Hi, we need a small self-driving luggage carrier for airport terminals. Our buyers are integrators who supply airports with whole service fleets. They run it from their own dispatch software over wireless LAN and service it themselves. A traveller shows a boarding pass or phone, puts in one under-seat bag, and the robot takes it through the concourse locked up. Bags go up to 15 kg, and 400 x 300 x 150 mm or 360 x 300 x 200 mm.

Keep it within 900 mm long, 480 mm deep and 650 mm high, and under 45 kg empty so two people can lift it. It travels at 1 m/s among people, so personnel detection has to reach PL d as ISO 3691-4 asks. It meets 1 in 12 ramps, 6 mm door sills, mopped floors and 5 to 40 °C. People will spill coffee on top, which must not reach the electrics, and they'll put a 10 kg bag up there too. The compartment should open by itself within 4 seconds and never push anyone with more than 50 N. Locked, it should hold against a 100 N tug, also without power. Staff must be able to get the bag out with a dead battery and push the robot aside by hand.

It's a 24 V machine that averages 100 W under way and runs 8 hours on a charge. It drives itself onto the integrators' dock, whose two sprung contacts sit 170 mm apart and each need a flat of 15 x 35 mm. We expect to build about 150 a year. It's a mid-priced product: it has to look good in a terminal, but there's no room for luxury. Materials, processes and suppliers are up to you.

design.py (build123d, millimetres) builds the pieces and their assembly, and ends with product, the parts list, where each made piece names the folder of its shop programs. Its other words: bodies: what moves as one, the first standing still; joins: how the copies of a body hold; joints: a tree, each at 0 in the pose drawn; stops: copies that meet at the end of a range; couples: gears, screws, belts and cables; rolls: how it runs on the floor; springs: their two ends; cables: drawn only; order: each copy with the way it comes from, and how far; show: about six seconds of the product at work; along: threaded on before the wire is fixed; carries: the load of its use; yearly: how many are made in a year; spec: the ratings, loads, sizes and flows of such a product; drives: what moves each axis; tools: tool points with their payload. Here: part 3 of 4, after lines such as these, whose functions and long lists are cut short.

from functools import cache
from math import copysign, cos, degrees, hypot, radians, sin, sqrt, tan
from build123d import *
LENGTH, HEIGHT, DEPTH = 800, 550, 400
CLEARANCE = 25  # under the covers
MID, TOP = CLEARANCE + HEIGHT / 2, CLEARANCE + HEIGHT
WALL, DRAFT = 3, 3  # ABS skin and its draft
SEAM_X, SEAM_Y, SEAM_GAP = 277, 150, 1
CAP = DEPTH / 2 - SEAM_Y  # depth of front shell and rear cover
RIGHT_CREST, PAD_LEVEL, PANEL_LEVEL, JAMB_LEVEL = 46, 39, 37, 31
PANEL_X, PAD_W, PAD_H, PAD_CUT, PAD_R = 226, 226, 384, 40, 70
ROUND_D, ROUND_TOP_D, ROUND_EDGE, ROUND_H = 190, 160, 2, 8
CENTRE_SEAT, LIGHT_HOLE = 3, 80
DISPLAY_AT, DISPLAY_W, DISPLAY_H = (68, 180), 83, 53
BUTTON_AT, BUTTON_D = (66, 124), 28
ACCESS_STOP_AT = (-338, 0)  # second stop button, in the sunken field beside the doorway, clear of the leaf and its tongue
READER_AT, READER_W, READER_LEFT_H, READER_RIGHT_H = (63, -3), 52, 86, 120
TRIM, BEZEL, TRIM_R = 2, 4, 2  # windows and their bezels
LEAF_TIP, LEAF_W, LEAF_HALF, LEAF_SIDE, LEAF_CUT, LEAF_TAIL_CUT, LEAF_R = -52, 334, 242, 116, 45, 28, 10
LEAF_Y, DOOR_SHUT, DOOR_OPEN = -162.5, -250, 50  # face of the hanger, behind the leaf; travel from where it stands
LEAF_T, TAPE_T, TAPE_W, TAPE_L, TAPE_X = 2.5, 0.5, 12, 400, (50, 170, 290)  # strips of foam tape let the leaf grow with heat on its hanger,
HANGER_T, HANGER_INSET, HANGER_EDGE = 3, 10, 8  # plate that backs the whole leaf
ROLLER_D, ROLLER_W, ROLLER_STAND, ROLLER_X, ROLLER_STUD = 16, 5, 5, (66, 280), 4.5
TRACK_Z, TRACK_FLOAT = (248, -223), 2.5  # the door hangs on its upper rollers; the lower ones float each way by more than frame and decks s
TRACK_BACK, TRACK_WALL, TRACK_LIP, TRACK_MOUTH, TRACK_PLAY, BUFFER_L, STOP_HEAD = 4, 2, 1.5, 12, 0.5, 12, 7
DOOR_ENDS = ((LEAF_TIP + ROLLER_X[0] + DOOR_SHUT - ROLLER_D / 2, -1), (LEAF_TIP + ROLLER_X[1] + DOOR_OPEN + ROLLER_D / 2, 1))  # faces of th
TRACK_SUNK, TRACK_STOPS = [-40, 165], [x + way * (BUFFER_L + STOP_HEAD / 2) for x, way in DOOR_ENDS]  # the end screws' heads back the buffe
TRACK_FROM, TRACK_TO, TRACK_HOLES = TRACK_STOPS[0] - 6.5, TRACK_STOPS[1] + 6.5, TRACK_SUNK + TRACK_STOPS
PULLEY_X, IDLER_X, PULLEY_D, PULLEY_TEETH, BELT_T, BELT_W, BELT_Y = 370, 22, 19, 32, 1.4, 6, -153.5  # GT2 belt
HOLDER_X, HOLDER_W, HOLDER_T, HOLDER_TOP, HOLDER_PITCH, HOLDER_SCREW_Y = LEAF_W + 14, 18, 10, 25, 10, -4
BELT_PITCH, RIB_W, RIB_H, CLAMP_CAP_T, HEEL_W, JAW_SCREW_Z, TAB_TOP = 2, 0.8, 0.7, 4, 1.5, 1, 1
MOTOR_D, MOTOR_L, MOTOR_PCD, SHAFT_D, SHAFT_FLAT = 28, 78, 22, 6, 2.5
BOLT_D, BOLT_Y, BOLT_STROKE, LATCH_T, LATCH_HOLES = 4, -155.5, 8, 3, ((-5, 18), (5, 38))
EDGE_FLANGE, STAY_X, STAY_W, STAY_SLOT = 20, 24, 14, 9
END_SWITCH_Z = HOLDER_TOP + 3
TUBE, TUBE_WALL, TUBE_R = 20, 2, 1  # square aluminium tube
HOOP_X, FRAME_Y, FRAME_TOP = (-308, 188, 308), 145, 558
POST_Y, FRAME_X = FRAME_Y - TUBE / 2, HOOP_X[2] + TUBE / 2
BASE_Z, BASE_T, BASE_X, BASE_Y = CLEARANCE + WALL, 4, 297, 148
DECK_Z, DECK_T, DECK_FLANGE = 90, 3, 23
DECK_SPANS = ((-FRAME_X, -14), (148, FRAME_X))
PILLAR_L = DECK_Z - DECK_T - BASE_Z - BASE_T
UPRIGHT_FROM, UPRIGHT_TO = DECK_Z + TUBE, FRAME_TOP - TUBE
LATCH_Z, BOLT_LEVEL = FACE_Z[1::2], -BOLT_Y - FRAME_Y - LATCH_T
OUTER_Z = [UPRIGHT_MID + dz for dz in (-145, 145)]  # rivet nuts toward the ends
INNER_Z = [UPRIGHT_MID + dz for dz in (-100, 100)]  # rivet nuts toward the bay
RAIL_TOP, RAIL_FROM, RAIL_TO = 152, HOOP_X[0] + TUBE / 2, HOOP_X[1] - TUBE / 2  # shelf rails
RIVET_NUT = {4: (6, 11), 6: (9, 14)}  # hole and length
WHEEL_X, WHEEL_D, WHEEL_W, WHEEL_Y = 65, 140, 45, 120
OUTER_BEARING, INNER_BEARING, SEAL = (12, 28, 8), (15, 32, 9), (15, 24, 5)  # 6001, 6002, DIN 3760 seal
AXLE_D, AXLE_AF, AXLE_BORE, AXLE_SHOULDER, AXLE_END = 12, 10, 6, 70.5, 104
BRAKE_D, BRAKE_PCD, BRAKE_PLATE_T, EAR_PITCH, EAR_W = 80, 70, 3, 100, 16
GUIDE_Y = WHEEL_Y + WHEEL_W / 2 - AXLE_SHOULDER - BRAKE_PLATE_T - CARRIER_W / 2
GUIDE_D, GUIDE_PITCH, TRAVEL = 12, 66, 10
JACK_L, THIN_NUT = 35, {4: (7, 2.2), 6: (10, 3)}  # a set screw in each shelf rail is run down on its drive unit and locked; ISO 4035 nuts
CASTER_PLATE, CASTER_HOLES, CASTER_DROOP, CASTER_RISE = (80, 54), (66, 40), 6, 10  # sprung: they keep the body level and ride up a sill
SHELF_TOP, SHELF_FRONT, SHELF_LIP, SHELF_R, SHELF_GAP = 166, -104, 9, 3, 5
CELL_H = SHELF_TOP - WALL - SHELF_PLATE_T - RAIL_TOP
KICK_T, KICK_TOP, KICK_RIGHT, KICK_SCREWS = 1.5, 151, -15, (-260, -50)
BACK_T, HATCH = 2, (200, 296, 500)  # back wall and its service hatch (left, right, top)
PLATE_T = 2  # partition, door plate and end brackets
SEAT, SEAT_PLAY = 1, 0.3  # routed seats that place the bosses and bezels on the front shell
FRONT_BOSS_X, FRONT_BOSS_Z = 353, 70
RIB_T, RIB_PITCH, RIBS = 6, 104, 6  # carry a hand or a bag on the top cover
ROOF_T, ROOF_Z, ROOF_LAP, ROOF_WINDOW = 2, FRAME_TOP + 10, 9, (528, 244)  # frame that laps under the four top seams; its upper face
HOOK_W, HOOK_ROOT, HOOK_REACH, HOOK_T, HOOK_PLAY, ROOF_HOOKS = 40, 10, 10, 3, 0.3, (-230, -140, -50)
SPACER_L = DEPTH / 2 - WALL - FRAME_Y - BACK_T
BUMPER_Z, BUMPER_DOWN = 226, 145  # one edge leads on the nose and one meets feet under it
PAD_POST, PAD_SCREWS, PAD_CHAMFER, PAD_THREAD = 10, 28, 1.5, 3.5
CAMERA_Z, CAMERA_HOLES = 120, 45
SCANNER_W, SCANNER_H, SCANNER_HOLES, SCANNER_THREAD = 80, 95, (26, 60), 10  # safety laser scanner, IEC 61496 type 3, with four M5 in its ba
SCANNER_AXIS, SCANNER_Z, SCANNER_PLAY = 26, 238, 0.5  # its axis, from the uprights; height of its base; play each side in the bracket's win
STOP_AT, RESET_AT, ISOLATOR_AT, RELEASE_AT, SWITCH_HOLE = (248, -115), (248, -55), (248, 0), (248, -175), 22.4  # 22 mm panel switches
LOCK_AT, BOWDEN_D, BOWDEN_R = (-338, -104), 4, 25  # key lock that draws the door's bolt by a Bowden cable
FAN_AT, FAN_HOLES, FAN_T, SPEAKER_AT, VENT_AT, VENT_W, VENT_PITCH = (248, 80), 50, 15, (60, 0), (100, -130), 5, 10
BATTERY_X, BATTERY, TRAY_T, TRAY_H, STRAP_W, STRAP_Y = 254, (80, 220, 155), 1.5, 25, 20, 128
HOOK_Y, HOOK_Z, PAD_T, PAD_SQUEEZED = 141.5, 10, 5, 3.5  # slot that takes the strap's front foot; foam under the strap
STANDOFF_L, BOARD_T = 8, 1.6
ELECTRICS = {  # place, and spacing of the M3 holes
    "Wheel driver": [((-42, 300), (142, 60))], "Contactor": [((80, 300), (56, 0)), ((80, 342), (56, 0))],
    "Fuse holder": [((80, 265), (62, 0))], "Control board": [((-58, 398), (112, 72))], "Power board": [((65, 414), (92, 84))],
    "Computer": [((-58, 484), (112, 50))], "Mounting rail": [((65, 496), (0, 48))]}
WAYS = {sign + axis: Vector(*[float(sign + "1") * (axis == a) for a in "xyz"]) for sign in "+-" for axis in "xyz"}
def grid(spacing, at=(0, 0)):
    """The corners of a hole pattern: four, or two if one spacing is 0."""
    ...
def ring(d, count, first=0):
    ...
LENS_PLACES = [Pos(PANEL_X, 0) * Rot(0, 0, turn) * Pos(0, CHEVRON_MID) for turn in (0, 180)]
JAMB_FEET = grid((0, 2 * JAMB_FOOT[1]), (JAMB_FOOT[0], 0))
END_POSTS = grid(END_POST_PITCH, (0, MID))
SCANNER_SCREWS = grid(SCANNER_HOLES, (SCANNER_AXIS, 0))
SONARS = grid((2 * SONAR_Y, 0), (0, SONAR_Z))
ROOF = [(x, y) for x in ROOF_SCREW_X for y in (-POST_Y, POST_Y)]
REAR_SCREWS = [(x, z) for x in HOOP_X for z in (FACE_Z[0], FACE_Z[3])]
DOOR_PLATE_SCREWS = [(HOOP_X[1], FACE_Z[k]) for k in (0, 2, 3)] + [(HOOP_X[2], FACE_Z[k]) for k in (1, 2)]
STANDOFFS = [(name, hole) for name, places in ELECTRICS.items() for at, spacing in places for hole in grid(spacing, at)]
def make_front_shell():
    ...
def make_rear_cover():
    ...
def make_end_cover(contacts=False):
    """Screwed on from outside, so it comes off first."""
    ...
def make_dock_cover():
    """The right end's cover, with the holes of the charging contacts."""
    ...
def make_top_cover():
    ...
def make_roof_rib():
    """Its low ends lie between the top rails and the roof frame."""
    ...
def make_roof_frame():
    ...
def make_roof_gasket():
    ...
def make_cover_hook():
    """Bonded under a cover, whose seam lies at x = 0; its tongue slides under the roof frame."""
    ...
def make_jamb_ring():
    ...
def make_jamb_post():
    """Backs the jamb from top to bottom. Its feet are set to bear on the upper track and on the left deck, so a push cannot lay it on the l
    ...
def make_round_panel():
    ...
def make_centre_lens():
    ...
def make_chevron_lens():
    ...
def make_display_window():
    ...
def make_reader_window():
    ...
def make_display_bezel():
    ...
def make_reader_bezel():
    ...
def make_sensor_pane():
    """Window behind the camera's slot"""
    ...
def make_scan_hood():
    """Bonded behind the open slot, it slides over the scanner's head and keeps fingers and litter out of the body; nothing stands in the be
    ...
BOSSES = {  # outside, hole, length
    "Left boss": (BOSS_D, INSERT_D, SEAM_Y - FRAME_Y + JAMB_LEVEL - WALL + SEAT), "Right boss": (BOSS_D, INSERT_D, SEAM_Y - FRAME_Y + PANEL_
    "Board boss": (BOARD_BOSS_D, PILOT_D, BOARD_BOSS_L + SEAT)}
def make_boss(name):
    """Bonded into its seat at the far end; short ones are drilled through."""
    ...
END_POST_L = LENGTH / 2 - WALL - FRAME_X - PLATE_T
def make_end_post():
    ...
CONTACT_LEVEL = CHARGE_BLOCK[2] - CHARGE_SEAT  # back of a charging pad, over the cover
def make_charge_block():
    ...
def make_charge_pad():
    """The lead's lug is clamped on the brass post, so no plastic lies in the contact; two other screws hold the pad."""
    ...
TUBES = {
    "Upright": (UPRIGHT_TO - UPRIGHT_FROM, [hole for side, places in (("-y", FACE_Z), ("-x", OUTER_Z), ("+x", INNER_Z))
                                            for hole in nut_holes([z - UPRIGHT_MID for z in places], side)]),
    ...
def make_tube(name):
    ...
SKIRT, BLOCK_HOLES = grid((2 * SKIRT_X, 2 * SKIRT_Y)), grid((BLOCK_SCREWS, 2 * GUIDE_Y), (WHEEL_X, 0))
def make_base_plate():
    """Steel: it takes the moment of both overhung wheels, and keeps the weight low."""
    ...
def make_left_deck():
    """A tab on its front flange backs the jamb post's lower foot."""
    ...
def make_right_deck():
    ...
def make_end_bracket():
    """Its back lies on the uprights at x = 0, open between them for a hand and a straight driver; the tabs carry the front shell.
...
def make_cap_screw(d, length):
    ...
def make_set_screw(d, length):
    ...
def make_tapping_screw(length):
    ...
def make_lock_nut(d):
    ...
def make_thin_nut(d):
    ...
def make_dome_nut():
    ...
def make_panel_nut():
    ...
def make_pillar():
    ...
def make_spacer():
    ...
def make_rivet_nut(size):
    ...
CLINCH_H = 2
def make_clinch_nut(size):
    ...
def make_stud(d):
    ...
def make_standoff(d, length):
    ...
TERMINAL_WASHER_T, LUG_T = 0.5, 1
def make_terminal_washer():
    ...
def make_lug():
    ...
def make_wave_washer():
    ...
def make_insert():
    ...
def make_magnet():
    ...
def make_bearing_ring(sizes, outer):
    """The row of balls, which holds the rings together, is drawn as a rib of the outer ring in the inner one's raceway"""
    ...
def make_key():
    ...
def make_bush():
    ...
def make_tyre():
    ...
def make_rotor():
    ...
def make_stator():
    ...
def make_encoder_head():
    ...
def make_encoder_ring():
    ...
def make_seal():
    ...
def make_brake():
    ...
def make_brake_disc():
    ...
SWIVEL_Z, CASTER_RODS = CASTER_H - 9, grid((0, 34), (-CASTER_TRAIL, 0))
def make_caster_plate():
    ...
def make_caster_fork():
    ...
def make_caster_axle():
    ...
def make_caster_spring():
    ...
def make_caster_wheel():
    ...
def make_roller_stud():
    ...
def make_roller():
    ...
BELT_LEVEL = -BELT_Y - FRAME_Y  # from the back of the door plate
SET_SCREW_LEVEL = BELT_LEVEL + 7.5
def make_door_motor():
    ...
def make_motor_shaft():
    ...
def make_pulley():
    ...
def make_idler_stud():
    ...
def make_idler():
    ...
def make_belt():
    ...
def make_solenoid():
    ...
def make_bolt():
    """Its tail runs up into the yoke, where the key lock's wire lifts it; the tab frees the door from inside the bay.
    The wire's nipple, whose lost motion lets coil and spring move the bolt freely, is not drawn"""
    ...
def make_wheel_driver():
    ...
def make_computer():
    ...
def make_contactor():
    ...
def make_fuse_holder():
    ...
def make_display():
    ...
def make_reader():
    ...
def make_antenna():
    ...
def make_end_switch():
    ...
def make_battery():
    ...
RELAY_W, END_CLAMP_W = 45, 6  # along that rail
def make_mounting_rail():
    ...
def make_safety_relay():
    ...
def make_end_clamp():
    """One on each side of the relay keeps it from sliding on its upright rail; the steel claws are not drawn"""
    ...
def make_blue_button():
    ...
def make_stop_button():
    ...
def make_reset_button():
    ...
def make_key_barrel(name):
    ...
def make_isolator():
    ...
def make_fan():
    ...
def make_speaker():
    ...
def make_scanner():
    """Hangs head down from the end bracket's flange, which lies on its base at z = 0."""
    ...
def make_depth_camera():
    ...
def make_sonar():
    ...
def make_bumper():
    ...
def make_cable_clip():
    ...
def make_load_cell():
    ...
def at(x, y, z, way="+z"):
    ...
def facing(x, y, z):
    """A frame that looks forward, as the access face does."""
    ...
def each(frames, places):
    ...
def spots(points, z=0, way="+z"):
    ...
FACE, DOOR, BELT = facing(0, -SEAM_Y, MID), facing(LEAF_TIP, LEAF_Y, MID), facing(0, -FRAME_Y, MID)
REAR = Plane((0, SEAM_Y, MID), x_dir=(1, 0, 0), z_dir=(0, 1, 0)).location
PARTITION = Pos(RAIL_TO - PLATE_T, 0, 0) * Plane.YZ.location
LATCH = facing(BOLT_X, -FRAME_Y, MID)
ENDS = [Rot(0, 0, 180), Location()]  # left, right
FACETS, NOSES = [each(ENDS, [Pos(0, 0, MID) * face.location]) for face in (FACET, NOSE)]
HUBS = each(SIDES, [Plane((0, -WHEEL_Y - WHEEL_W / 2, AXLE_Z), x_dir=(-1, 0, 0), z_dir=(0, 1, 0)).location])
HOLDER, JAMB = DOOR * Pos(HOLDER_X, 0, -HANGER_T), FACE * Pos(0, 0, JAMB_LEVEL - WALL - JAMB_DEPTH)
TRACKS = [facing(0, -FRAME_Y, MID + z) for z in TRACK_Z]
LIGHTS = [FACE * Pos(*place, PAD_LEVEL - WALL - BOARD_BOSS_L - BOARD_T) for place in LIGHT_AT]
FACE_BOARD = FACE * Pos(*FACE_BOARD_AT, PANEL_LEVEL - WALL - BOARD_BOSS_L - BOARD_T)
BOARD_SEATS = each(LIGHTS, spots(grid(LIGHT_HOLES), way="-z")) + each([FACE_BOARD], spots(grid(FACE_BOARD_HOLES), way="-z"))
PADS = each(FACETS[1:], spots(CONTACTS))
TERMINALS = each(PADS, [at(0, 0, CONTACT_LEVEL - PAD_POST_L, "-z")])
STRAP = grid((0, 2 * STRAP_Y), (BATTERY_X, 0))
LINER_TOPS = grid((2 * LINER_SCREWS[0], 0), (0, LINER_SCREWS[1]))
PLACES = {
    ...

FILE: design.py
    "Shelf plate": [Pos(0, 0, SHELF_TOP - WALL)], "Shelf": [Pos(0, 0, SHELF_TOP)], "Liner": [Location()],
    "Liner screw": [at(RAIL_FROM + WALL, y, z, "+x") for y in (-POST_Y, POST_Y) for z in INNER_Z] + each([PARTITION], spots(LINER_TOPS, -WALL, "-z")),
    "Track": TRACKS, "Track screw": each(TRACKS, spots([(x, 0) for x in TRACK_SUNK], TRACK_BACK)), "Stop screw": each(TRACKS, spots([(x, 0) for x in TRACK_STOPS], TRACK_BACK)),
    "Buffer": each(TRACKS, [Pos(x + way * BUFFER_L / 2, 0, TRACK_BACK) * Rot(0, 0, 90 - 90 * way) for x, way in DOOR_ENDS]),
    **dict.fromkeys(("Door leaf", "Latch tongue"), [DOOR * Pos(0, 0, TAPE_T)]), "Leaf tape": [DOOR * Pos(x, 0) for x in TAPE_X],
    "Hanger": [DOOR], "Belt holder": [HOLDER], "Belt cap": [HOLDER],
    "Magnet": [HOLDER * at(0, HOLDER_TOP - 3, MAGNET_Z, "+y")], "Holder screw": each([HOLDER], spots(HOLDER_SCREWS, HANGER_T)),
    "Jaw screw": [HOLDER * at(x, JAW_Y + BELT_T + CLAMP_CAP_T, z, "+y") for x, z in JAW_SCREWS],
    **dict.fromkeys(("Roller stud", "Roller"), each([DOOR], spots(ROLLERS, -HANGER_T))), "Roller nut": each([DOOR], spots(ROLLERS, -HANGER_T, "-z")),
    "Door plate": [Location()], "Plate screw": [at(x, -FRAME_Y - PLATE_T, z, "-y") for x, z in DOOR_PLATE_SCREWS],
    "Stay screw": [at(STAY_X, -POST_Y, UPRIGHT_TO - PLATE_T, "-z"), at(STAY_X, -GUIDE_Y, RAIL_TOP + PLATE_T)],
    **dict.fromkeys(("Door motor", "Motor shaft", "Pulley"), [BELT * Pos(PULLEY_X, 0)]),
    "Motor screw": each([BELT], spots(grid((0, MOTOR_PCD), (PULLEY_X, 0)), PLATE_T)), "Set screw": [BELT * at(PULLEY_X + SHAFT_FLAT + 4, 0, SET_SCREW_LEVEL, "+x")],
    "Idler stud": [BELT * Pos(IDLER_X, 0)], "Idler": [BELT * Pos(IDLER_X, 0)], "Idler nut": [BELT * at(IDLER_X, 0, 0, "-z")],
    "Belt": [BELT * Pos((PULLEY_X + IDLER_X) / 2, 0, BELT_LEVEL)],
    "End switch": [BELT * Pos(LEAF_TIP + HOLDER_X + x, END_SWITCH_Z, PLATE_T) for x in (DOOR_SHUT, DOOR_OPEN)],
    "Latch plate": [LATCH], "Solenoid": [LATCH * Pos(0, 0, LATCH_T)], "Bolt": [LATCH * Pos(0, 0, LATCH_T)],
    "Solenoid screw": each([LATCH], spots(LATCH_HOLES, 0, "-z")), "Latch screw": each([LATCH], spots([(0, z - MID) for z in LATCH_Z], LATCH_T)),
    "End bracket": each(ENDS, [Pos(FRAME_X, 0, 0)]), "Bracket screw": each(ENDS, [at(FRAME_X + PLATE_T, y, z, "+x") for y in (-POST_Y, POST_Y) for z in OUTER_Z]),
    "Scanner": each(ENDS, [Pos(FRAME_X + SCANNER_AXIS, 0, SCANNER_Z)]), "Depth camera": each(ENDS, [Pos(FRAME_X + PLATE_T, 0, CAMERA_Z)]),
    "Scanner screw": each(ENDS, [Pos(FRAME_X + x, y, SCANNER_Z + PLATE_T) for x, y in SCANNER_SCREWS]),  # locked by a dry nylon patch
    "Sensor screw": each(ENDS, [at(FRAME_X, y, z, "-x") for y, z in grid((CAMERA_HOLES, 0), (0, CAMERA_Z))]),
    "End cover": [ENDS[0] * Pos(0, 0, MID)], "Dock cover": [ENDS[1] * Pos(0, 0, MID)], "Sensor pane": each(FACETS, [Pos(0, 0, -WALL - TRIM)]),
    "Scan hood": each(ENDS, [Pos(0, 0, MID)]),
    "Bumper": [place for nose, facet in zip(NOSES, FACETS) for place in (nose * Pos(0, BUMPER_Z), facet * Pos(0, -BUMPER_DOWN))],
    "Sonar": each(NOSES, spots(SONARS)), "Skirt screw": spots(SKIRT, CLEARANCE, "-z"), "End screw": each(NOSES, spots(END_POSTS)),
    "End post": each(NOSES, spots(END_POSTS, -WALL - END_POST_L)), "Post stud": each(NOSES, spots(END_POSTS, FRAME_X - LENGTH / 2)),
    "Top cover": [Pos(0, 0, TOP - WALL)], "Antenna": [Pos(2 * RIB_PITCH, 0, TOP - WALL)],
    "Roof rib": [Pos(RIB_PITCH * (k - (RIBS - 1) / 2) - RIB_T / 2, 0, FRAME_TOP) * Plane.YZ.location for k in range(RIBS)],
    "Roof frame": [Pos(0, 0, ROOF_Z - ROOF_T)], "Roof gasket": [Pos(0, 0, ROOF_Z)],
    "Roof standoff": spots(ROOF, ROOF_Z, "-z"), "Roof screw": spots(ROOF, FRAME_TOP - TUBE_WALL, "-z"),
    "Cover hook": (each(ENDS, [Pos(SEAM_X, y, TOP - WALL) for y in (-2 * HOOK_W, 2 * HOOK_W)])
                   + [Pos(x, -SEAM_Y, TOP - WALL) * Rot(0, 0, -90) * Rot(0, DRAFT, 0) for x in ROOF_HOOKS]),
    **{name: [at(x, -FRAME_Y, MID + z, "+y") for z in (-FRONT_BOSS_Z, FRONT_BOSS_Z)] for name, x in (("Left boss", -FRONT_BOSS_X), ("Right boss", FRONT_BOSS_X))},
    "Front shell": [FACE], "Jamb ring": [JAMB], "Jamb post": [JAMB], "Round panel": [FACE * Pos(PANEL_X, 0, PAD_LEVEL)],
    "Jamb foot": [at(x, -FRAME_Y - rest - 4, MID + z, "+y") for (x, z), rest in zip(JAMB_FEET, (0, TRACK_DEPTH))], "Jamb nut": each([JAMB], spots(JAMB_FEET, way="-z")),
    "Centre lens": [FACE * Pos(PANEL_X, 0, PAD_LEVEL + ROUND_H - CENTRE_SEAT)], "Chevron lens": each([FACE * Pos(0, 0, PAD_LEVEL - WALL)], LENS_PLACES),
    **{name + part: [FACE * Pos(*place, PANEL_LEVEL - depth)] for name, place in (("Display", DISPLAY_AT), ("Reader", READER_AT))
       for part, depth in ((" window", SEAT), (" bezel", SEAT), ("", WALL))},
    "Blue button": [FACE * Pos(*BUTTON_AT, PANEL_LEVEL)], "Light board": LIGHTS, "Face board": [FACE_BOARD],
    "Board boss": each(BOARD_SEATS, [Pos(0, 0, -BOARD_T)]), "Board screw": BOARD_SEATS,
    "Battery tray": [Pos(BATTERY_X, 0, DECK_Z)], "Battery": [Pos(BATTERY_X, 0, DECK_Z + TRAY_T)], "Battery strap": [Pos(BATTERY_X, 0, DECK_Z + TRAY_T)],
    "Strap pad": [Pos(BATTERY_X, 0, DECK_Z + TRAY_T + BATTERY[2] + PAD_SQUEEZED - PAD_T)],
    "Strap screw": [at(*hole, DECK_Z + k * TRAY_T) for k, hole in enumerate(STRAP, 1)], "Strap nut": spots(STRAP, DECK_Z - DECK_T, "-z"),
    "Partition": [PARTITION], "Partition screw": each([PARTITION], spots([(y, z) for y in (-POST_Y, POST_Y) for z in INNER_Z], 0, "-z")),
    **{name: [PARTITION * Pos(*place, STANDOFF_L) for place, _ in places] for name, places in ELECTRICS.items()},
    "Standoff": each([PARTITION], spots([hole for _, hole in STANDOFFS])),
    "Unit screw": [PARTITION * Pos(*hole, STANDOFF_L + (1 if name == "Mounting rail" else BOARD_T)) for name, hole in STANDOFFS],
    "Clinch nut": spots(SKIRT, BASE_Z + BASE_T) + [at(x, DECK_T - FRAME_Y, MID + TRACK_Z[1], "+y") for x in TRACK_HOLES] + each([PARTITION], spots(LINER_TOPS, PLATE_T)),
    "Back wall": [facing(0, FRAME_Y + BACK_T, 0)], "Spacer": [at(x, FRAME_Y + BACK_T, z, "+y") for x, z in REAR_SCREWS],
    "Rear cover": [REAR], "Rear screw": [at(x, DEPTH / 2, z, "+y") for x, z in REAR_SCREWS],
    **{name: [REAR * Pos(*place, CAP - depth)] for name, place, depth in (("Stop button", STOP_AT, 0), ("Reset button", RESET_AT, 0), ("Isolator", ISOLATOR_AT, 0),
                                                                         ("Release switch", RELEASE_AT, 0), ("Release lock", LOCK_AT, 0), ("Fan", FAN_AT, WALL), ("Speaker", SPEAKER_AT, WALL))},
    "Fan screw": each([REAR], spots(grid((FAN_HOLES, FAN_HOLES), FAN_AT), CAP)),
    "Charge block": PADS, "Charge pad": each(PADS, [Pos(0, 0, CONTACT_LEVEL)]), "Pad screw": each(PADS, spots(grid((0, PAD_SCREWS)), -WALL, "-z")),
    "Lug": TERMINALS, "Terminal washer": each(TERMINALS, [Pos(0, 0, LUG_T)]), "Terminal screw": each(TERMINALS, [Pos(0, 0, LUG_T + TERMINAL_WASHER_T)])}


def behind(piece, grip, part=slice(None)):
    """Places that lie grip further in than those of a piece."""
    return each(PLACES[piece][part], [Pos(0, 0, -grip)])


PLACES["Safety relay"] = PLACES["Mounting rail"]
PLACES["Stop button"].append(FACE * Pos(*ACCESS_STOP_AT, JAMB_LEVEL))
PLACES["End clamp"] = each(PLACES["Mounting rail"], spots(grid((0, RELAY_W + END_CLAMP_W))))
PLACES["Insert"] = PLACES["Left boss"] + PLACES["Right boss"]
PLACES["Cover screw"] = each(PLACES["Insert"], [Pos(0, 0, PLATE_T)])
PLACES["Panel nut"] = [place * at(0, 0, -WALL, "-z") for name in ("Blue button", "Stop button", "Reset button", "Isolator", "Release switch", "Release lock")
                       for place in PLACES[name]]
PLACES["Fan nut"] = each(PLACES["Fan screw"], [at(0, 0, -WALL - FAN_T, "-z")])
PLACES["Foot nut"] = behind("Deck screw", DECK_T) + PLACES["Jack nut"]
PLACES["Rivet nut"] = (each(TRACKS[:1], spots([(x, 0) for x in TRACK_HOLES])) + behind("Plate screw", PLATE_T) + behind("Latch screw", LATCH_T)
                       + behind("Bracket screw", PLATE_T) + behind("Partition screw", PLATE_T) + behind("Liner screw", WALL, slice(4))
                       + behind("Kick screw", KICK_T) + behind("Spacer", BACK_T) + PLACES["Load cell"] + behind("Stay screw", PLATE_T))


def copies(piece, shape):
    return [place * shape for place in PLACES[piece]]


if __name__ == "__main__":
    assembly = Compound(children=[
        *copies("Upright", make_tube("Upright")),  # Upright
        *copies("Foot bar", make_tube("Foot bar")),  # Foot bar
        *copies("Cross bar", make_tube("Cross bar")),  # Cross bar
        *copies("Top rail", make_tube("Top rail")),  # Top rail
        *copies("Shelf rail", make_tube("Shelf rail")),  # Shelf rail
        *copies("Left deck", make_left_deck()),  # Left deck
        *copies("Right deck", make_right_deck()),  # Right deck
        *copies("Base plate", make_base_plate()),  # Base plate
        *copies("Stud", make_stud(5)),  # Stud
        *copies("Caster nut", make_lock_nut(5)),  # Caster nut
        *copies("Caster plate", make_caster_plate()),  # Caster plate
        *copies("Caster fork", make_caster_fork()),  # Caster fork
        *copies("Caster axle", make_caster_axle()),  # Caster axle
        *copies("Caster spring", make_caster_spring()),  # Caster spring
        *copies("Caster wheel", make_caster_wheel()),  # Caster wheel
        *copies("Pillar", make_pillar()),  # Pillar
        *copies("Pillar screw", make_screw("Pillar screw")),  # Pillar screw
        *copies("Deck screw", make_screw("Deck screw")),  # Deck screw
        *copies("Axle", make_axle()),  # Axle
        *copies("Key", make_key()),  # Key
        *copies("Stator", make_stator()),  # Stator
        *copies("Encoder head", make_encoder_head()),  # Encoder head
        *copies("Encoder ring", make_encoder_ring()),  # Encoder ring
        *copies("Wave washer", make_wave_washer()),  # Wave washer
        *copies("Hub", make_hub()),  # Hub
        *copies("Hub cover", make_hub_cover()),  # Hub cover
        *copies("Rotor", make_rotor()),  # Rotor
        *copies("Tyre", make_tyre()),  # Tyre
        *copies("Brake", make_brake()),  # Brake
        *copies("Brake disc", make_brake_disc()),  # Brake disc
        *copies("Outer bearing cone", make_bearing_ring(OUTER_BEARING, False)),  # Outer bearing cone
        *copies("Outer bearing cup", make_bearing_ring(OUTER_BEARING, True)),  # Outer bearing cup
        *copies("Inner bearing cone", make_bearing_ring(INNER_BEARING, False)),  # Inner bearing cone
        *copies("Inner bearing cup", make_bearing_ring(INNER_BEARING, True)),  # Inner bearing cup
        *copies("Seal", make_seal()),  # Seal
        *copies("Hub screw", make_screw("Hub screw")),  # Hub screw
        *copies("Brake plate", make_brake_plate()),  # Brake plate
        *copies("Brake screw", make_screw("Brake screw")),  # Brake screw
        *copies("Ear nut", make_clinch_nut(4)),  # Ear nut
        *copies("Ear screw", make_cap_screw(4, 40)),  # Ear screw
        *copies("Carrier", make_carrier()),  # Carrier
        *copies("Axle clamp", make_axle_clamp()),  # Axle clamp
        *copies("Clamp screw", make_cap_screw(5, 25)),  # Clamp screw
        *copies("Sleeve", make_sleeve()),  # Sleeve
        *copies("Bush", make_bush()),  # Bush
        *copies("Guide post", make_guide_post()),  # Guide post
        *copies("Wheel spring", make_wheel_spring()),  # Wheel spring
        *copies("Bump stop", make_bump_stop()),  # Bump stop
        *copies("Guide block", make_guide_block()),  # Guide block
        *copies("Post screw", make_cap_screw(6, 16)),  # Post screw
        *copies("Base screw", make_screw("Base screw")),  # Base screw
        *copies("Jack screw", make_set_screw(6, JACK_L)),  # Jack screw
        *copies("Jack nut", make_thin_nut(6)),  # Jack nut
        *copies("Cable clip", make_cable_clip()),  # Cable clip
        *copies("Kick panel", make_kick_panel()),  # Kick panel
        *copies("Kick screw", make_screw("Kick screw")),  # Kick screw
        *copies("Mat", make_mat()),  # Mat
        *copies("Load cell", make_load_cell()),  # Load cell
        *copies("Shelf screw", make_screw("Shelf screw")),  # Shelf screw
        *copies("Shelf plate", make_shelf_plate()),  # Shelf plate
        *copies("Shelf", make_shelf()),  # Shelf
        *copies("Liner", make_liner()),  # Liner
        *copies("Liner screw", make_screw("Liner screw")),  # Liner screw
        *copies("Track", make_track()),  # Track
        *copies("Track screw", make_screw("Track screw")),  # Track screw
        *copies("Stop screw", make_cap_screw(4, 10)),  # Stop screw
        *copies("Buffer", make_buffer()),  # Buffer
        *copies("Door leaf", make_door_leaf()),  # Door leaf
        *copies("Leaf tape", make_leaf_tape()),  # Leaf tape
        *copies("Hanger", make_hanger()),  # Hanger
        *copies("Latch tongue", make_latch_tongue()),  # Latch tongue
        *copies("Belt holder", make_belt_holder()),  # Belt holder
        *copies("Belt cap", make_belt_cap()),  # Belt cap
        *copies("Jaw screw", make_tapping_screw(13)),  # Jaw screw
        *copies("Magnet", make_magnet()),  # Magnet
        *copies("Holder screw", make_tapping_screw(9.5)),  # Holder screw
        *copies("Roller stud", make_roller_stud()),  # Roller stud
        *copies("Roller", make_roller()),  # Roller
        *copies("Roller nut", make_clinch_nut(4)),  # Roller nut
        *copies("Door plate", make_door_plate()),  # Door plate
        *copies("Plate screw", make_screw("Plate screw")),  # Plate screw
        *copies("Stay screw", make_screw("Stay screw")),  # Stay screw
        *copies("Door motor", make_door_motor()),  # Door motor
        *copies("Motor shaft", make_motor_shaft()),  # Motor shaft
        *copies("Pulley", make_pulley()),  # Pulley
        *copies("Motor screw", make_screw("Motor screw")),  # Motor screw
        *copies("Set screw", make_set_screw(3, 4)),  # Set screw
        *copies("Idler stud", make_idler_stud()),  # Idler stud
        *copies("Idler", make_idler()),  # Idler
        *copies("Idler nut", make_dome_nut()),  # Idler nut
        *copies("Belt", make_belt()),  # Belt
        *copies("End switch", make_end_switch()),  # End switch
        *copies("Latch plate", make_latch_plate()),  # Latch plate
        *copies("Solenoid", make_solenoid()),  # Solenoid
        *copies("Bolt", make_bolt()),  # Bolt
        *copies("Solenoid screw", make_screw("Solenoid screw")),  # Solenoid screw
        *copies("Latch screw", make_screw("Latch screw")),  # Latch screw
        *copies("End bracket", make_end_bracket()),  # End bracket
        *copies("Bracket screw", make_screw("Bracket screw")),  # Bracket screw
        *copies("Scanner", make_scanner()),  # Scanner
        *copies("Scanner screw", make_screw("Scanner screw")),  # Scanner screw
        *copies("Depth camera", make_depth_camera()),  # Depth camera
        *copies("Sensor screw", make_screw("Sensor screw")),  # Sensor screw

        *copies("End cover", make_end_cover()),  # End cover
        *copies("Dock cover", make_dock_cover()),  # Dock cover
        *copies("End screw", make_screw("End screw")),  # End screw
        *copies("Sensor pane", make_sensor_pane()),  # Sensor pane
        *copies("Scan hood", make_scan_hood()),  # Scan hood
        *copies("Bumper", make_bumper()),  # Bumper
        *copies("Sonar", make_sonar()),  # Sonar
        *copies("Skirt screw", make_screw("Skirt screw")),  # Skirt screw
        *copies("Top cover", make_top_cover()),  # Top cover
        *copies("Antenna", make_antenna()),  # Antenna
        *copies("Roof rib", make_roof_rib()),  # Roof rib
        *copies("Roof frame", make_roof_frame()),  # Roof frame
        *copies("Roof gasket", make_roof_gasket()),  # Roof gasket
        *copies("Roof standoff", make_standoff(4, ROOF_Z - FRAME_TOP)),  # Roof standoff
        *copies("Cover hook", make_cover_hook()),  # Cover hook
        *copies("Roof screw", make_screw("Roof screw")),  # Roof screw
        *copies("End post", make_end_post()),  # End post
        *copies("Post stud", make_stud(4)),  # Post stud
        *copies("Left boss", make_boss("Left boss")),  # Left boss
        *copies("Right boss", make_boss("Right boss")),  # Right boss
        *copies("Front shell", make_front_shell()),  # Front shell
        *copies("Jamb ring", make_jamb_ring()),  # Jamb ring
        *copies("Jamb post", make_jamb_post()),  # Jamb post
        *copies("Jamb foot", make_cap_screw(4, 25)),  # Jamb foot
        *copies("Jamb nut", make_thin_nut(4)),  # Jamb nut
        *copies("Round panel", make_round_panel()),  # Round panel
        *copies("Centre lens", make_centre_lens()),  # Centre lens
        *copies("Chevron lens", make_chevron_lens()),  # Chevron lens
        *copies("Display window", make_display_window()),  # Display window
        *copies("Display bezel", make_display_bezel()),  # Display bezel
        *copies("Display", make_display()),  # Display
        *copies("Reader window", make_reader_window()),  # Reader window
        *copies("Reader bezel", make_reader_bezel()),  # Reader bezel
        *copies("Reader", make_reader()),  # Reader
        *copies("Blue button", make_blue_button()),  # Blue button
        *copies("Light board", make_board("Light board")),  # Light board
        *copies("Face board", make_board("Face board")),  # Face board
        *copies("Board boss", make_boss("Board boss")),  # Board boss
        *copies("Board screw", make_tapping_screw(9.5)),  # Board screw
        *copies("Battery tray", make_battery_tray()),  # Battery tray
        *copies("Battery", make_battery()),  # Battery
        *copies("Battery strap", make_battery_strap()),  # Battery strap
        *copies("Strap pad", make_strap_pad()),  # Strap pad
        *copies("Strap screw", make_screw("Strap screw")),  # Strap screw
        *copies("Strap nut", make_clinch_nut(5)),  # Strap nut
        *copies("Partition", make_partition()),  # Partition
        *copies("Partition screw", make_screw("Partition screw")),  # Partition screw
        *copies("Wheel driver", make_wheel_driver()),  # Wheel driver
        *copies("Contactor", make_contactor()),  # Contactor
        *copies("Fuse holder", make_fuse_holder()),  # Fuse holder
        *copies("Control board", make_board("Control board")),  # Control board
        *copies("Power board", make_board("Power board")),  # Power board
        *copies("Computer", make_computer()),  # Computer
        *copies("Mounting rail", make_mounting_rail()),  # Mounting rail
        *copies("Standoff", make_standoff(3, STANDOFF_L)),  # Standoff
        *copies("Unit screw", make_screw("Unit screw")),  # Unit screw
        *copies("Clinch nut", make_clinch_nut(4)),  # Clinch nut
        *copies("Back wall", make_back_wall()),  # Back wall
        *copies("Spacer", make_spacer()),  # Spacer
        *copies("Rear cover", make_rear_cover()),  # Rear cover
        *copies("Rear screw", make_screw("Rear screw")),  # Rear screw
        *copies("Stop button", make_stop_button()),  # Stop button
        *copies("Reset button", make_reset_button()),  # Reset button
        *copies("Isolator", make_isolator()),  # Isolator
        *copies("Release switch", make_key_barrel("Release switch")),  # Release switch
        *copies("Release lock", make_key_barrel("Release lock")),  # Release lock
        *copies("Charge block", make_charge_block()),  # Charge block
        *copies("Fan", make_fan()),  # Fan
        *copies("Speaker", make_speaker()),  # Speaker
        *copies("Fan screw", make_screw("Fan screw")),  # Fan screw
        *copies("Charge pad", make_charge_pad()),  # Charge pad
        *copies("Pad screw", make_screw("Pad screw")),  # Pad screw
        *copies("Lug", make_lug()),  # Lug
        *copies("Terminal washer", make_terminal_washer()),  # Terminal washer
        *copies("Terminal screw", make_screw("Terminal screw")),  # Terminal screw
        *copies("Safety relay", make_safety_relay()),  # Safety relay
        *copies("End clamp", make_end_clamp()),  # End clamp
        *copies("Insert", make_insert()),  # Insert
        *copies("Cover screw", make_screw("Cover screw")),  # Cover screw
        *copies("Panel nut", make_panel_nut()),  # Panel nut
        *copies("Fan nut", make_lock_nut(4)),  # Fan nut
        *copies("Foot nut", make_rivet_nut(6)),  # Foot nut
        *copies("Rivet nut", make_rivet_nut(4)),  # Rivet nut
    ])


# ---- The product

def named(piece, *numbers):
    return [f"{piece}-{k}" for k in numbers or range(1, len(PLACES[piece]) + 1)]


def share(side, *pieces):
    """The copies of these pieces that belong to one of two like units: near or far, left or right."""
    return [name for piece in pieces for half in [len(PLACES[piece]) // 2] for name in named(piece)[side * half:(side + 1) * half]]


def every(*pieces):
    return [name for piece in pieces for name in named(piece)]


def place_of(name):
    piece, _, number = name.rpartition("-")
    return PLACES[piece][int(number) - 1]


def point(place, local=(0, 0, 0)):
    return [round(v, 2) for v in (place * Pos(local)).position]


def heading(place, way):
    return [round(v, 4) + 0.0 for v in (place * Pos(WAYS[way])).position - place.position]


def tube_round(name):
    """The frame tube that a rivet nut is set in."""
    inside = place_of(name) * Pos(0, 0, -1)
    return next(tube for tube in every(*TUBES) for p in [(place_of(tube).inverse() * inside).position]
                if max(abs(p.X), abs(p.Y)) < TUBE / 2 and abs(p.Z) < TUBES[tube.rpartition("-")[0]][0] / 2)


def deck_under(name):
    return "Left deck-1" if place_of(name).position.X < DECK_SPANS[0][1] else "Right deck-1"


def joined(how, host, names):
    return [[name, host(name) if callable(host) else host, how] for name in names]


def paired(how, first, second):
    """Each copy of the first piece with its share of the second's."""
    return [[name, named(first)[k * len(PLACES[first]) // len(PLACES[second])], how] for k, name in enumerate(named(second))]


def put(names, way="+z", travel=60):
    """Steps that bring copies in, each from that way of its own."""
    steps = {}
    for name in names:
        steps.setdefault(tuple(heading(place_of(name), way)), []).append(name)
    return [{"put": some, "from": list(origin), "travel": travel} for origin, some in steps.items()]


def group(name, first, *steps):
    return [{"group": name, "steps": [{"put": first if isinstance(first, list) else [first]}, *sum(steps, [])]}]


def bring(name, way, travel, place=Location()):
    return [{"put": ["@" + name], "from": heading(place, way), "travel": travel}]


def from_behind(names, last_move):
    """Through the open back, then into place."""
    return {"put": names, "path": [last_move, [0, 320, 0]]}


def from_aside(names, last_move, way):
    """Along x, then into place."""
    return {"put": names, "path": [last_move, [60 * way, 0, 0]]}


def made(name, material, finish, **more):
    return {name: {"folder": name.lower().replace(" ", "_"), "material": material, "finish": finish, **more}}


def bought(name, finish, material, grams, *threads):
    return {"bought": name, "finish": finish, "material": material, "grams": grams, **({"threads": sum(threads, [])} if threads else {})}


def thread(d, points, z0, z1, male=False, on=Plane.XY, pitch=None):
    pitch = pitch or {3: 0.5, 4: 0.7, 5: 0.8, 6: 1}[d]
    return [{"male": male, "d": d, "pitch": pitch, "from": point(on.location, (x, y, z0)), "to": point(on.location, (x, y, z1))} for x, y in points]


WHITE, BLACK, SMOKE, PALE = "#e4e0de plastic", "#1c1d20 plastic", "#23272e plastic", "#c9c6c0 plastic"
SHEET, TUBING, BAR, STEEL = "aluminium 5052-H32", "aluminium 6063-T6", "aluminium 6061-T6", "mild steel S235"
MIDDLE = [(0, 0)]
PANEL_THREAD = thread(22, MIDDLE, 0, -9, True, pitch=1)
MADE = [
    ("ABS", WHITE, ("Front shell", "Rear cover", "End cover", "Dock cover", "Top cover", "Jamb ring", "Door leaf", "Round panel", "Display bezel", "Reader bezel", *BOSSES)),
    ("ABS", PALE, ("Shelf",)), ("ABS", "#77797c plastic", ("Liner", "Back wall")), ("acrylic", "#f4f4f2 plastic", ("Centre lens",)),
    ("acrylic", "#18f0c8 plastic", ("Chevron lens",)), ("acrylic", SMOKE, ("Display window", "Reader window", "Sensor pane")),
    ("PA12", WHITE, ("Latch tongue", "Cover hook")), ("PA12", BLACK, ("Belt holder", "Belt cap", "Charge block", "Scan hood")), ("rubber EPDM", "#20242e rubber", ("Mat", "Buffer", "Bump stop")),
    ("foam", "#20242e rubber", ("Strap pad", "Roof gasket")),
    (TUBING, "aluminium", TUBES), (TUBING, "black anodised aluminium", ("Track",)), (SHEET, "#202226 paint", ("Kick panel", "Left deck", "Right deck")),
    (SHEET, "aluminium", ("End bracket", "Partition", "Door plate", "Latch plate", "Shelf plate", "Hanger", "Roof rib", "Roof frame")),
    (BAR, "aluminium", ("Hub", "Hub cover", "Carrier", "Axle clamp", "Guide block", "End post", "Sleeve")), ("hardened shaft steel", "steel", ("Guide post",)),
    (STEEL, "zinc steel", ("Base plate", "Brake plate", "Battery tray", "Battery strap")), (STEEL, "#e4e0de paint", ("Jamb post",)),
    ("alloy steel 42CrMo4", "blackened steel", ("Axle",)),
    ("spring steel", "blackened steel", ("Wheel spring",)), ("brass C360", "nickel", ("Charge pad",)), ("FR4", "green plastic", BOARDS)]
HUB_MOTOR, BRAKE = "frameless outer-rotor brushless motor 24 V 100 W with Hall sensors", "spring-applied brake 4 Nm, 24 V 10 W"
ENCODER, CASTER = "magnetic ring encoder, 4096 counts", "spring-loaded swivel plate caster 65 mm, 400 N, ball race, 4 N/mm, 16 mm stroke, adjustable preload"
GEARMOTOR, ROLLER = "DC gear motor, planetary, 24 V 6 W, 33:1, 0.5 Nm at 0.4 A, with encoder", "stud track roller 16 x 5 on a ball bearing, M4"
IDLER, SOLENOID = "GT2 idler on a ball bearing, M4 stud", "solenoid bolt 24 V 2 W, continuous duty, draws back when powered, locks by its spring, 8 mm, with thumb tab and anchor for a release cable"
BOUGHT = {
    **{name: {"bought": f"ISO7380 M{d}x{length}"} for name, (d, length) in BUTTON_SCREWS.items()},
    **{name: {"bought": f"ISO10642 M{d}x{length}"} for name, (d, length) in SUNK_SCREWS.items()},
    **{name: {"bought": size} for name, size in (
        ("Clamp screw", "ISO4762 M5x25"), ("Set screw", "ISO4026 M3x4"), ("Holder screw", "TAPPING 2.9x9.5"), ("Board screw", "TAPPING 2.9x9.5"),
        ("Stop screw", "ISO4762 M4x10"), ("Post screw", "ISO4762 M6x16"), ("Roller nut", "CLINCH M4"), ("Fan nut", "ISO10511 M4"),
        ("Ear screw", "ISO4762 M4x40"), ("Ear nut", "CLINCH M4"), ("Jack screw", "ISO4026 M6x35"), ("Jack nut", "ISO4035 M6"),
        ("Jamb foot", "ISO4762 M4x25"), ("Jamb nut", "ISO4035 M4"), ("Jaw screw", "TAPPING 2.9x13"),
        ("Post stud", "STUD M4x12"), ("Roof standoff", "STANDOFF M4x10"), ("Terminal washer", "DIN137 M4"),
        ("Caster nut", "ISO7040 M5"), ("Idler nut", "DIN1587 M4"), ("Clinch nut", "CLINCH M4"), ("Strap nut", "CLINCH M5"), ("Stud", "STUD M5x12"),
        ("Standoff", "STANDOFF M3x8"), ("Insert", "INSERT M4x8"), ("Magnet", "MAGNET 6x3"), ("Outer bearing cone", "BEARING 6001"),
        ("Outer bearing cup", "BEARING 6001"), ("Inner bearing cone", "BEARING 6002"), ("Inner bearing cup", "BEARING 6002"))},
    "Rivet nut": bought("blind rivet nut M4, flush head", "zinc steel", "steel", 1.4, thread(4, MIDDLE, 0, -RIVET_NUT[4][1])),
    "Foot nut": bought("blind rivet nut M6, flush head", "zinc steel", "steel", 4, thread(6, MIDDLE, 0, -RIVET_NUT[6][1])),
    "Pillar": bought("hexagon spacer M5 x 55", "zinc steel", "steel", 29, thread(5, MIDDLE, 0, PILLAR_L)),
    "Spacer": bought("hexagon spacer M4 x 50, male and female", "aluminium", "aluminium", 8, thread(4, MIDDLE, 0, -9, True), thread(4, MIDDLE, SPACER_L, SPACER_L - 12)),
    "Cable clip": bought("adhesive cable clip for leads to 5 mm", BLACK, "PA6", 1),
    "Panel nut": bought("panel nut M22 x 1", BLACK, "PA6", 1, thread(22, MIDDLE, 0, 3, pitch=1)),
    "Key": bought("parallel key DIN 6885 A 6 x 6 x 10", "steel", "steel", 2.5), "Bush": bought("linear ball bushing KH1228 PP, 12 x 19 x 28, sealed", "steel", "steel", 18),
    "Wave washer": bought("wave spring washer 12 x 16 x 0.3, 1.3 high when free, 40 N as fitted", "blackened steel", "spring steel", 0.2),
    "Lug": bought("ring lug M4, tinned", "zinc steel", "copper", 0.6),
    "Stator": bought(HUB_MOTOR, "copper", "steel", 640), "Rotor": bought(HUB_MOTOR, "steel", "steel", 300),
    "Encoder head": bought(ENCODER, "green plastic", "FR4", 4), "Encoder ring": bought(ENCODER, BLACK, "ferrite", 8),
    "Tyre": bought("polyurethane tyre band 140 x 45", "#4a4c50 rubber", "polyurethane", 230), "Seal": bought("lip seal 15 x 24 x 5", "black rubber", "rubber NBR", 3),
    "Brake": bought(BRAKE, "zinc steel", "steel", 430, thread(3, ring(BRAKE_PCD, 3, 270), AXLE_SHOULDER, AXLE_SHOULDER - 8)), "Brake disc": bought(BRAKE, "#6b5138 plastic", "phenolic", 15),
    "Caster plate": bought(CASTER, "zinc steel", "steel", 110), "Caster fork": bought(CASTER, "zinc steel", "steel", 95), "Caster wheel": bought(CASTER, "#77797c plastic", "polyurethane", 55),
    "Caster axle": bought(CASTER, "zinc steel", "steel", 22), "Caster spring": bought(CASTER, "blackened steel", "spring steel", 3),
    "Roller stud": bought(ROLLER, "steel", "steel", 2, thread(4, MIDDLE, -CLINCH_H, ROLLER_STUD - CLINCH_H, True)), "Roller": bought(ROLLER, "white plastic", "acetal (POM)", 3),
    "Door motor": bought(GEARMOTOR, "steel", "steel", 190, thread(3, grid((0, MOTOR_PCD)), 0, -6)), "Motor shaft": bought(GEARMOTOR, "steel", "steel", 6),
    "Pulley": bought("GT2 pulley, 32 teeth, 6 mm bore", "aluminium", "aluminium", 8, thread(3, [(0, SET_SCREW_LEVEL)], 7, 3, on=Plane.YZ)),
    "Idler stud": bought(IDLER, "steel", "steel", 5, thread(4, MIDDLE, PLATE_T, -4.5, True)), "Idler": bought(IDLER, "aluminium", "aluminium", 7),
    "Belt": bought("GT2 toothed belt, 6 wide, 760 long", "black rubber", "rubber CR", 7),
    "Solenoid": bought(SOLENOID, "zinc steel", "steel", 38, thread(3, LATCH_HOLES, 0, 4)), "Bolt": bought(SOLENOID, "steel", "steel", 4),
    "End switch": bought("Hall proximity switch 5 V, adhesive", BLACK, "PBT-GF30", 3),
    "Load cell": bought("button load cell 1000 N, push and pull, safe to 150%, M4 stud, digital output", "stainless steel", "stainless steel", 22, thread(4, MIDDLE, 0, -8, True), thread(3, MIDDLE, CELL_H, 1.5)),
    "Scanner": bought("2D safety laser scanner, IEC 61496 type 3, PL d category 3, 80 x 80 x 95, 24 V 6 W, response 60 ms, two OSSD outputs, "
                      "four field sets switched by two complementary pairs of inputs, USB", BLACK, "aluminium", 800, thread(5, grid(SCANNER_HOLES), 0, -SCANNER_THREAD)),
    "Depth camera": bought("stereo depth camera 5 V 2 W, USB", "aluminium", "aluminium", 72, thread(3, grid((CAMERA_HOLES, 0)), 0, 6, on=Plane.YZ)),
    "Sonar": bought("ultrasonic sensor 5 V, RS485, in a rubber sleeve", WHITE, "TPE", 8),
    "Bumper": bought("safety edge 24 x 8 x 340 on its carrier strip, normally closed, adhesive", "#e4e0de rubber", "rubber EPDM", 70),
    "Battery": bought("lithium-ion battery pack 24 V 37 Ah (7S7P 21700) with protection board, charge switch, thermistor and shrouded sockets", "#27508c plastic", "ABS", 4600),
    "Fuse holder": bought("two-way fuse holder with 30 A and 15 A fuses, 32 V", BLACK, "PA6", 55),
    "Contactor": bought("DC contactor 24 V 50 A with mirror contact, coil 2 W with diode", BLACK, "PBT-GF30", 120),
    "Wheel driver": bought("dual brushless servo driver 24 V, 2 x 15 A, CAN, safe torque off, encoder outputs, precharged from its logic supply", "#2a2c30 paint", "aluminium", 430),
    "Computer": bought("embedded computer 12 V 20 W with wireless LAN", "#55585e paint", "aluminium", 420),
    "Mounting rail": bought("top-hat rail 35 x 7.5 x 60", "zinc steel", "steel", 20),
    "Safety relay": bought("configurable two-channel safety relay, PL d category 3, response 20 ms, 24 V 4 W with safe speed and direction monitor for two encoders, "
                           "20 inputs, 6 outputs of 2 A, 4 signal outputs, rail clip", "#f0c400 plastic", "PA6", 280),
    "Display": bought("3.2 inch serial display module 5 V 0.7 W", BLACK, "glass", 45), "Reader": bought("barcode and NFC reader module 5 V 1 W", BLACK, "ABS", 30),
    "Blue button": bought("lit push button 22 mm, 5 V, short body", "#2a6fb0 plastic", "PC", 14, PANEL_THREAD),
    "Stop button": bought("emergency stop button 22 mm, two normally closed contacts, 24 V 3 A", "#c8201a plastic", "PA6", 45, PANEL_THREAD),
    "Reset button": bought("push button 22 mm, 24 V 3 A", "#2a6fb0 plastic", "PA6", 22, PANEL_THREAD),
    "Release switch": bought("key switch 22 mm, 24 V 3 A", BLACK, "PA6", 35, PANEL_THREAD),
    "Release lock": bought("key lock 22 mm that pulls a Bowden cable by 10 mm and stays turned, with its cable", "chrome", "zinc", 90, PANEL_THREAD),
    "Isolator": bought("battery isolator switch 22 mm with removable key, 32 V 50 A", BLACK, "PA6", 60, PANEL_THREAD),
    "Fan": bought("fan 60 x 15, 12 V 1.5 W, with finger guard", BLACK, "PBT-GF30", 35),
    "Speaker": bought("speaker 50 mm, 8 ohm 2 W, adhesive rim", BLACK, "steel", 35), "Antenna": bought("adhesive wireless LAN antenna", BLACK, "FR4", 2),
    "End clamp": bought("end clamp for top-hat rail 35, 6 wide, with steel claws", "#77797c plastic", "PA6", 4),
    "Leaf tape": bought("double-sided acrylic foam tape 12 x 0.5, 400 long", "#77797c rubber", "foam", 2)}

SIDE_NAMES = ("near", "far")
WELDS = ([[f"Upright-{k + 1}", other, "weld"] for k in range(6) for other in (f"Foot bar-{k // 2 + 1}", f"Top rail-{k % 2 + 1}")]  # TIG, in a jig
         + [[f"Upright-{k + 1}", f"Cross bar-{k // 2 + 1}", "weld"] for k in range(4)]
         + [[bar, rail, "weld"] for bar in named("Cross bar", 3, 4, 5) for rail in named("Top rail")]
         + [[bar, rail, "weld"] for bar in named("Cross bar", 1, 2) for rail in named("Shelf rail")])
FACE_PARTS = every("Round panel", "Display bezel", "Reader bezel", "Display window", "Reader window")
FACE_BACKS = every("Jamb ring", "Chevron lens", "Display", "Reader")
FACE_HOOKS, END_COVERS = named("Cover hook")[4:], every("End cover", "Dock cover")
JOINS = [
    *WELDS, *joined("crimp", tube_round, every("Rivet nut", "Foot nut")),
    *joined("press", deck_under, every("Stud", "Strap nut") + named("Clinch nut", 5, 6, 7, 8)), *joined("press", "Base plate-1", named("Clinch nut", 1, 2, 3, 4)),
    *joined("press", "Partition-1", named("Standoff") + named("Clinch nut", 9, 10)),
    *[join for host, piece in (("Hanger", "Roller nut"), ("Brake plate", "Ear nut"), ("End bracket", "Post stud"), ("Roof frame", "Roof standoff")) for join in paired("press", host, piece)],
    # The brass inserts are melted in
    *[[nut, boss, "press"] for nut, boss in zip(named("Insert"), every("Left boss", "Right boss"))],
    # Bushings, seals and the sonars' rubber sleeves are sold oversize and drawn as fitted
    *[join for host, piece in (("Axle", "Key"), ("Hub", "Outer bearing cup"), ("Hub cover", "Inner bearing cup"), ("Hub cover", "Seal"), ("Carrier", "Sleeve"), ("Sleeve", "Bush"))
      for join in paired("press", host, piece)],
    *[join for k, cover in enumerate(END_COVERS) for join in joined("press", cover, share(k, "Sonar"))],
    # Retaining compound in the hubs, solvent cement on ABS, elastic adhesive or tape between unlike materials; no bond line is drawn
    *[join for host, piece in (("Axle", "Stator"), ("Stator", "Encoder head"), ("Hub", "Rotor"), ("Hub", "Tyre"), ("Hub cover", "Encoder ring"),
                               ("Track", "Buffer"), ("Door plate", "End switch"), ("Roof frame", "Roof gasket"),
                               ("Door leaf", "Latch tongue"), ("Belt cap", "Magnet"), ("Round panel", "Centre lens"), ("Left deck", "Mat"),
                               ("Top cover", "Antenna"), ("Top cover", "Roof rib"), ("Battery strap", "Strap pad"), ("Rear cover", "Speaker")) for join in paired("glue", host, piece)],
    *[[stop, f"Guide block-{k // 4 * 2 + k % 2 + 1}", "glue"] for k, stop in enumerate(named("Bump stop"))],
    *[join for k, cover in enumerate(END_COVERS) for join in joined("glue", cover, share(k, "Sensor pane", "Scan hood", "Bumper") + named("Cover hook", 2 * k + 1, 2 * k + 2))],
    *joined("glue", "Front shell-1", FACE_PARTS + FACE_BACKS + FACE_HOOKS + every("Jamb post", "Left boss", "Right boss", "Board boss")),
    ["Shelf-1", "Shelf plate-1", "glue"],  # peelable tape, so the shelf comes off the load cells' screws
    *joined("glue", "Cross bar-2", named("Cable clip")), *joined("glue", "Door leaf-1", named("Leaf tape")), *joined("glue", "Hanger-1", named("Leaf tape")),
    *paired("clamp", "Axle clamp", "Axle"), *joined("clamp", "Mounting rail-1", every("Safety relay", "End clamp"))]


def drive_unit(k):
    """Steps that build one sprung hub motor."""
    side, hub = SIDE_NAMES[k], HUBS[k]
    one = lambda *pieces: share(k, *pieces)
    return (group(f"{side} stator", one("Axle"), put(one("Key"), "+x"), put(one("Stator"), "-z"), put(one("Encoder head")), put(one("Wave washer"), "-z"))
            + group(f"{side} cover", one("Hub cover"), put(one("Inner bearing cone", "Inner bearing cup"), "-z"), put(one("Encoder ring"), "-z"), put(one("Seal")))
            + group(f"{side} plate", one("Brake plate"), put(one("Ear nut")))
            + group(f"{side} hub", one("Hub"), put(one("Tyre"), "-z"), put(one("Rotor")), put(one("Outer bearing cone", "Outer bearing cup")),
                    bring(f"{side} stator", "+z", 60, hub), bring(f"{side} cover", "+z", 80, hub), put(one("Hub screw")),
                    put(one("Brake", "Brake disc")), bring(f"{side} plate", "+z", 60, hub), put(one("Brake screw")))
            + group(f"{side} drive", one("Carrier"), put(one("Sleeve")), put(one("Bush")), bring(f"{side} hub", "+z", 140), put(one("Ear screw")),
                    put(one("Axle clamp")), put(one("Clamp screw")),
                    put(one("Guide post"), travel=120), put(one("Wheel spring"), travel=90), put(one("Bump stop")), put(one("Guide block"), "-z"), put(one("Post screw"))))


def deck_unit(k):
    piece = ("Left deck-1", "Right deck-1")[k]
    on_it = lambda names: [name for name in names if deck_under(name) == piece]
    casters = [[{"put": [f"Caster {part}-{n}" for part in ("plate", "fork", "axle", "wheel")] + named("Caster spring", 2 * n - 1, 2 * n), "from": [0, 0, -1], "travel": 80}
                for n in (2 * k + 1, 2 * k + 2)]]
    return group(piece[:-2].lower(), piece, put(on_it(named("Stud")), "-z"), put(on_it(named("Clinch nut", 5, 6, 7, 8) + named("Strap nut")), travel=8),
                 *casters, put(on_it(named("Caster nut")), travel=80), put(on_it(named("Pillar")), "-z"))


def end_unit(k):
    end, one = ("left", "right")[k], lambda *pieces: share(k, *pieces)
    contacts = [put(named(piece)) for piece in ("Charge block", "Charge pad", "Pad screw", "Lug", "Terminal washer", "Terminal screw") if k]
    return (group(f"{end} sensors", one("End bracket"), put(one("Post stud"), "-z"), put(one("End post")), put(one("Scanner", "Depth camera"), "+x"),
                  put(one("Scanner screw", "Sensor screw")))
            + group(f"{end} end", END_COVERS[k], put(named("Cover hook", 2 * k + 1, 2 * k + 2), "-x"), put(one("Sensor pane"), "-z"), put(one("Scan hood"), "-x"),
                    put(one("Sonar", "Bumper")), *contacts))


ORDER = [  # the harness is plugged straight on through the open right end, before any side cover is fitted; each cover's leads as it goes on
    *group("frame", "Foot bar-1", put(named("Upright", 1, 2), "-x"), put(named("Cross bar", 1), "-x"), put(named("Shelf rail"), "+y"), put(named("Cross bar", 2), "+x"),
           put(named("Upright", 3, 4), "-y"), put(named("Foot bar", 2), "-y"), put(named("Top rail"), "+y"), put(named("Cross bar", 3, 4, 5), "+y"),
           put(named("Upright", 5, 6), "-y"), put(named("Foot bar", 3), "-y"), put(every("Rivet nut", "Foot nut"), travel=20)),
    *deck_unit(0), *deck_unit(1), *drive_unit(0), *drive_unit(1), *end_unit(0), *end_unit(1),
    *group("base", "Base plate-1", put(named("Clinch nut", 1, 2, 3, 4)), bring("near drive", "+z", 160), bring("far drive", "+z", 160), put(named("Base screw"))),
    *group("door drive", "Door plate-1", put(every("Door motor", "Motor shaft"), "-z"), put(named("Motor screw")), put(named("Pulley")), put(named("Set screw")),
           put(every("Idler stud", "Idler")), put(named("Idler nut")), put(named("End switch")), put(named("Belt holder")),
           [{"put": named("Belt"), "in_place": "wound"}],  # the closed belt is laid over the slackened idler, which is then drawn tight
           put(named("Belt cap"), "+y", 20), put(named("Jaw screw"), travel=20), put(named("Magnet"), travel=3)),
    *group("hanger", "Hanger-1", put(named("Roller nut")), *[put([f"Roller stud-{k}", f"Roller-{k}"], "-z") for k in range(1, 5)]),
    *group("door", "Door leaf-1", put(every("Latch tongue", "Leaf tape"), "-z"), bring("hanger", "+y", 60)),
    *group("latch", "Latch plate-1", put(every("Solenoid", "Bolt")), put(named("Solenoid screw"))),
    *group("roof", "Roof frame-1", put(named("Roof standoff"), "-z"), put(named("Roof gasket"))),
    *group("top", "Top cover-1", put(named("Antenna"), "-z"), bring("roof", "-z", 60), put(named("Roof rib"), "-y")),
    *group("jamb", "Jamb post-1", put(named("Jamb nut")), put(named("Jamb foot"))),
    *group("face", "Front shell-1", put(FACE_PARTS[:3]), put(FACE_PARTS[3:] + named("Centre lens")), put(FACE_BACKS, "-z"), bring("jamb", "+y", 60),
           put(every("Left boss", "Right boss", "Board boss")), put(named("Insert")),
           put(FACE_HOOKS, "-x"), put(named("Blue button") + named("Stop button", 2)), put(named("Panel nut", 1, 3)), put(every("Light board", "Face board"), "-z"), put(named("Board screw"))),
    *group("electrics", "Partition-1", put(named("Standoff"), "-z"), put(named("Clinch nut", 9, 10)), put(every(*ELECTRICS)), put(named("Unit screw")),
           *[put([name], "+y") for name in ("End clamp-1", "Safety relay-1", "End clamp-2")]),
    *group("rear", "Rear cover-1", put(named("Stop button", 1) + every("Reset button", "Isolator", "Release switch", "Release lock")), put(named("Panel nut", 2, 4, 5, 6, 7)), put(every("Fan", "Speaker"), "-z"),
           put(named("Fan screw")), put(named("Fan nut"))),
    *group("pack", "Battery strap-1", put(named("Strap pad"), "-z", 200), put(named("Battery"), "-z", 200)),
    {"put": ["@frame"]}, *bring("left deck", "-z", 80), *bring("right deck", "-z", 80), *put(named("Deck screw")),
    from_aside(named("Cable clip"), [0, 0, -4], 1), *bring("base", "-z", 160), *put(named("Pillar screw")),
    *put(named("Jack screw")), *put(named("Jack nut"), travel=20),
    *put(named("Kick panel"), "-y", 120), *put(named("Kick screw")),
    *bring("left sensors", "-x", 80), *bring("right sensors", "+x", 80), *put(named("Bracket screw")),
    *bring("door drive", "-y", 120), *put(named("Stay screw"), travel=20), *put(named("Plate screw")),
    *put(named("Track")), *put(named("Track screw")), *put(named("Mat"), "-y", 120), *bring("door", "-x", 650),
    *put(named("Holder screw")), *put(named("Buffer"), "+x"), *put(named("Stop screw")),
    *bring("latch", "-y", 60), *put(named("Latch screw")), *bring("top", "+z", 60), *put(named("Roof screw")),
    *put(named("Battery tray"), "+y", 320), from_behind(named("Strap screw", 1), [0, 0, 40]), *bring("pack", "+y", 320), *put(named("Strap screw", 2), travel=20),
    from_behind(["@electrics"], [-100, 0, 0]), *put(named("Partition screw")), *put(named("Load cell")),
    from_behind(named("Shelf plate"), [0, 0, 20]), *put(named("Shelf screw")), from_behind(named("Shelf"), [0, 0, 20]),
    *put(named("Liner"), "+y", 320), *put(named("Liner screw")), *put(named("Back wall"), "-z"), *put(named("Spacer")),
    *bring("face", "-y", 80), *[from_aside(share(k, "Cover screw"), [0, 20, 0], way) for k, way in enumerate((-1, 1))], *bring("rear", "+y", 80), *put(named("Rear screw")),
    *bring("left end", "-x", 140), *bring("right end", "+x", 140), *put(every("End screw", "Skirt screw"))]


def hinge(name, on, moves, place, way="+z", local=(0, 0, 0)):
    return {"name": name, "type": "hinge", "on": on, "moves": moves, "at": point(place, local), "axis": [abs(v) for v in heading(place, way)]}


def slide(name, on, moves, place, axis, span, **more):
    return {"name": name, "type": "slide", "on": on, "moves": moves, "at": point(place), "axis": axis, "range": span, **more}


BODIES = {
    "chassis": named("Base plate"),
    **{f"{side} carrier": share(k, "Carrier", "Sleeve", "Bush", "Axle clamp", "Clamp screw", "Axle", "Key", "Stator", "Encoder head", "Outer bearing cone", "Inner bearing cone", "Wave washer",
                                "Brake", "Brake plate", "Brake screw", "Ear nut", "Ear screw") for k, side in enumerate(SIDE_NAMES)},
    **{f"{side} wheel": share(k, "Hub", "Hub cover", "Hub screw", "Tyre", "Rotor", "Encoder ring", "Outer bearing cup", "Inner bearing cup", "Seal", "Brake disc")
       for k, side in enumerate(SIDE_NAMES)},
    **{f"{piece.lower()} {k}": named(piece, k) for piece in ("Caster fork", "Caster axle", "Caster wheel", "Roller") for k in range(1, 5)},
    "door": every("Door leaf", "Leaf tape", "Hanger", "Latch tongue", "Roller stud", "Roller nut", "Belt holder", "Belt cap", "Jaw screw", "Magnet", "Holder screw"),
    "pulley": every("Motor shaft", "Pulley", "Set screw"), "idler": named("Idler"), "bolt": named("Bolt")}
JOINTS = [
    *[slide(f"{side} suspension", "chassis", f"{side} carrier", PLACES["Carrier"][k], [0, 0, 1], [0, TRAVEL]) for k, side in enumerate(SIDE_NAMES)],
    *[hinge(f"{side} wheel", f"{side} carrier", f"{side} wheel", HUBS[k], local=(0, 0, WHEEL_W / 2)) for k, side in enumerate(SIDE_NAMES)],
    *[hinge(f"swivel {k}", "chassis", f"caster fork {k}", place, local=(0, 0, SWIVEL_Z)) for k, place in enumerate(PLACES["Caster fork"], 1)],
    # The casters are set to carry 25 N each on the left and 45 N on the right, at which the empty robot stands level. They droop only over a hollow or a crest.
    *[slide(f"caster spring {k}", f"caster fork {k}", f"caster axle {k}", place, [0, 0, 1], [-CASTER_DROOP, CASTER_RISE]) for k, place in enumerate(PLACES["Caster wheel"], 1)],
    *[hinge(f"caster {k}", f"caster axle {k}", f"caster wheel {k}", place) for k, place in enumerate(PLACES["Caster wheel"], 1)],
    slide("door", "chassis", "door", PLACES["Roller"][0], [1, 0, 0], [DOOR_SHUT, DOOR_OPEN]),
    *[hinge(f"roller {k}", "door", f"roller {k}", place, local=(0, 0, -ROLLER_STAND - ROLLER_W / 2)) for k, place in enumerate(PLACES["Roller"], 1)],
    hinge("pulley", "chassis", "pulley", PLACES["Pulley"][0]), hinge("idler", "chassis", "idler", PLACES["Idler"][0], local=(0, 0, BELT_LEVEL)),
    # The coil holds the bolt up at 0 while the door is open; without power the solenoid's own spring, which is not drawn, keeps the bag locked in
    slide("latch", "chassis", "bolt", PLACES["Bolt"][0] * Pos(0, 20, BOLT_LEVEL), [0, 0, -1], [0, BOLT_STROKE])]
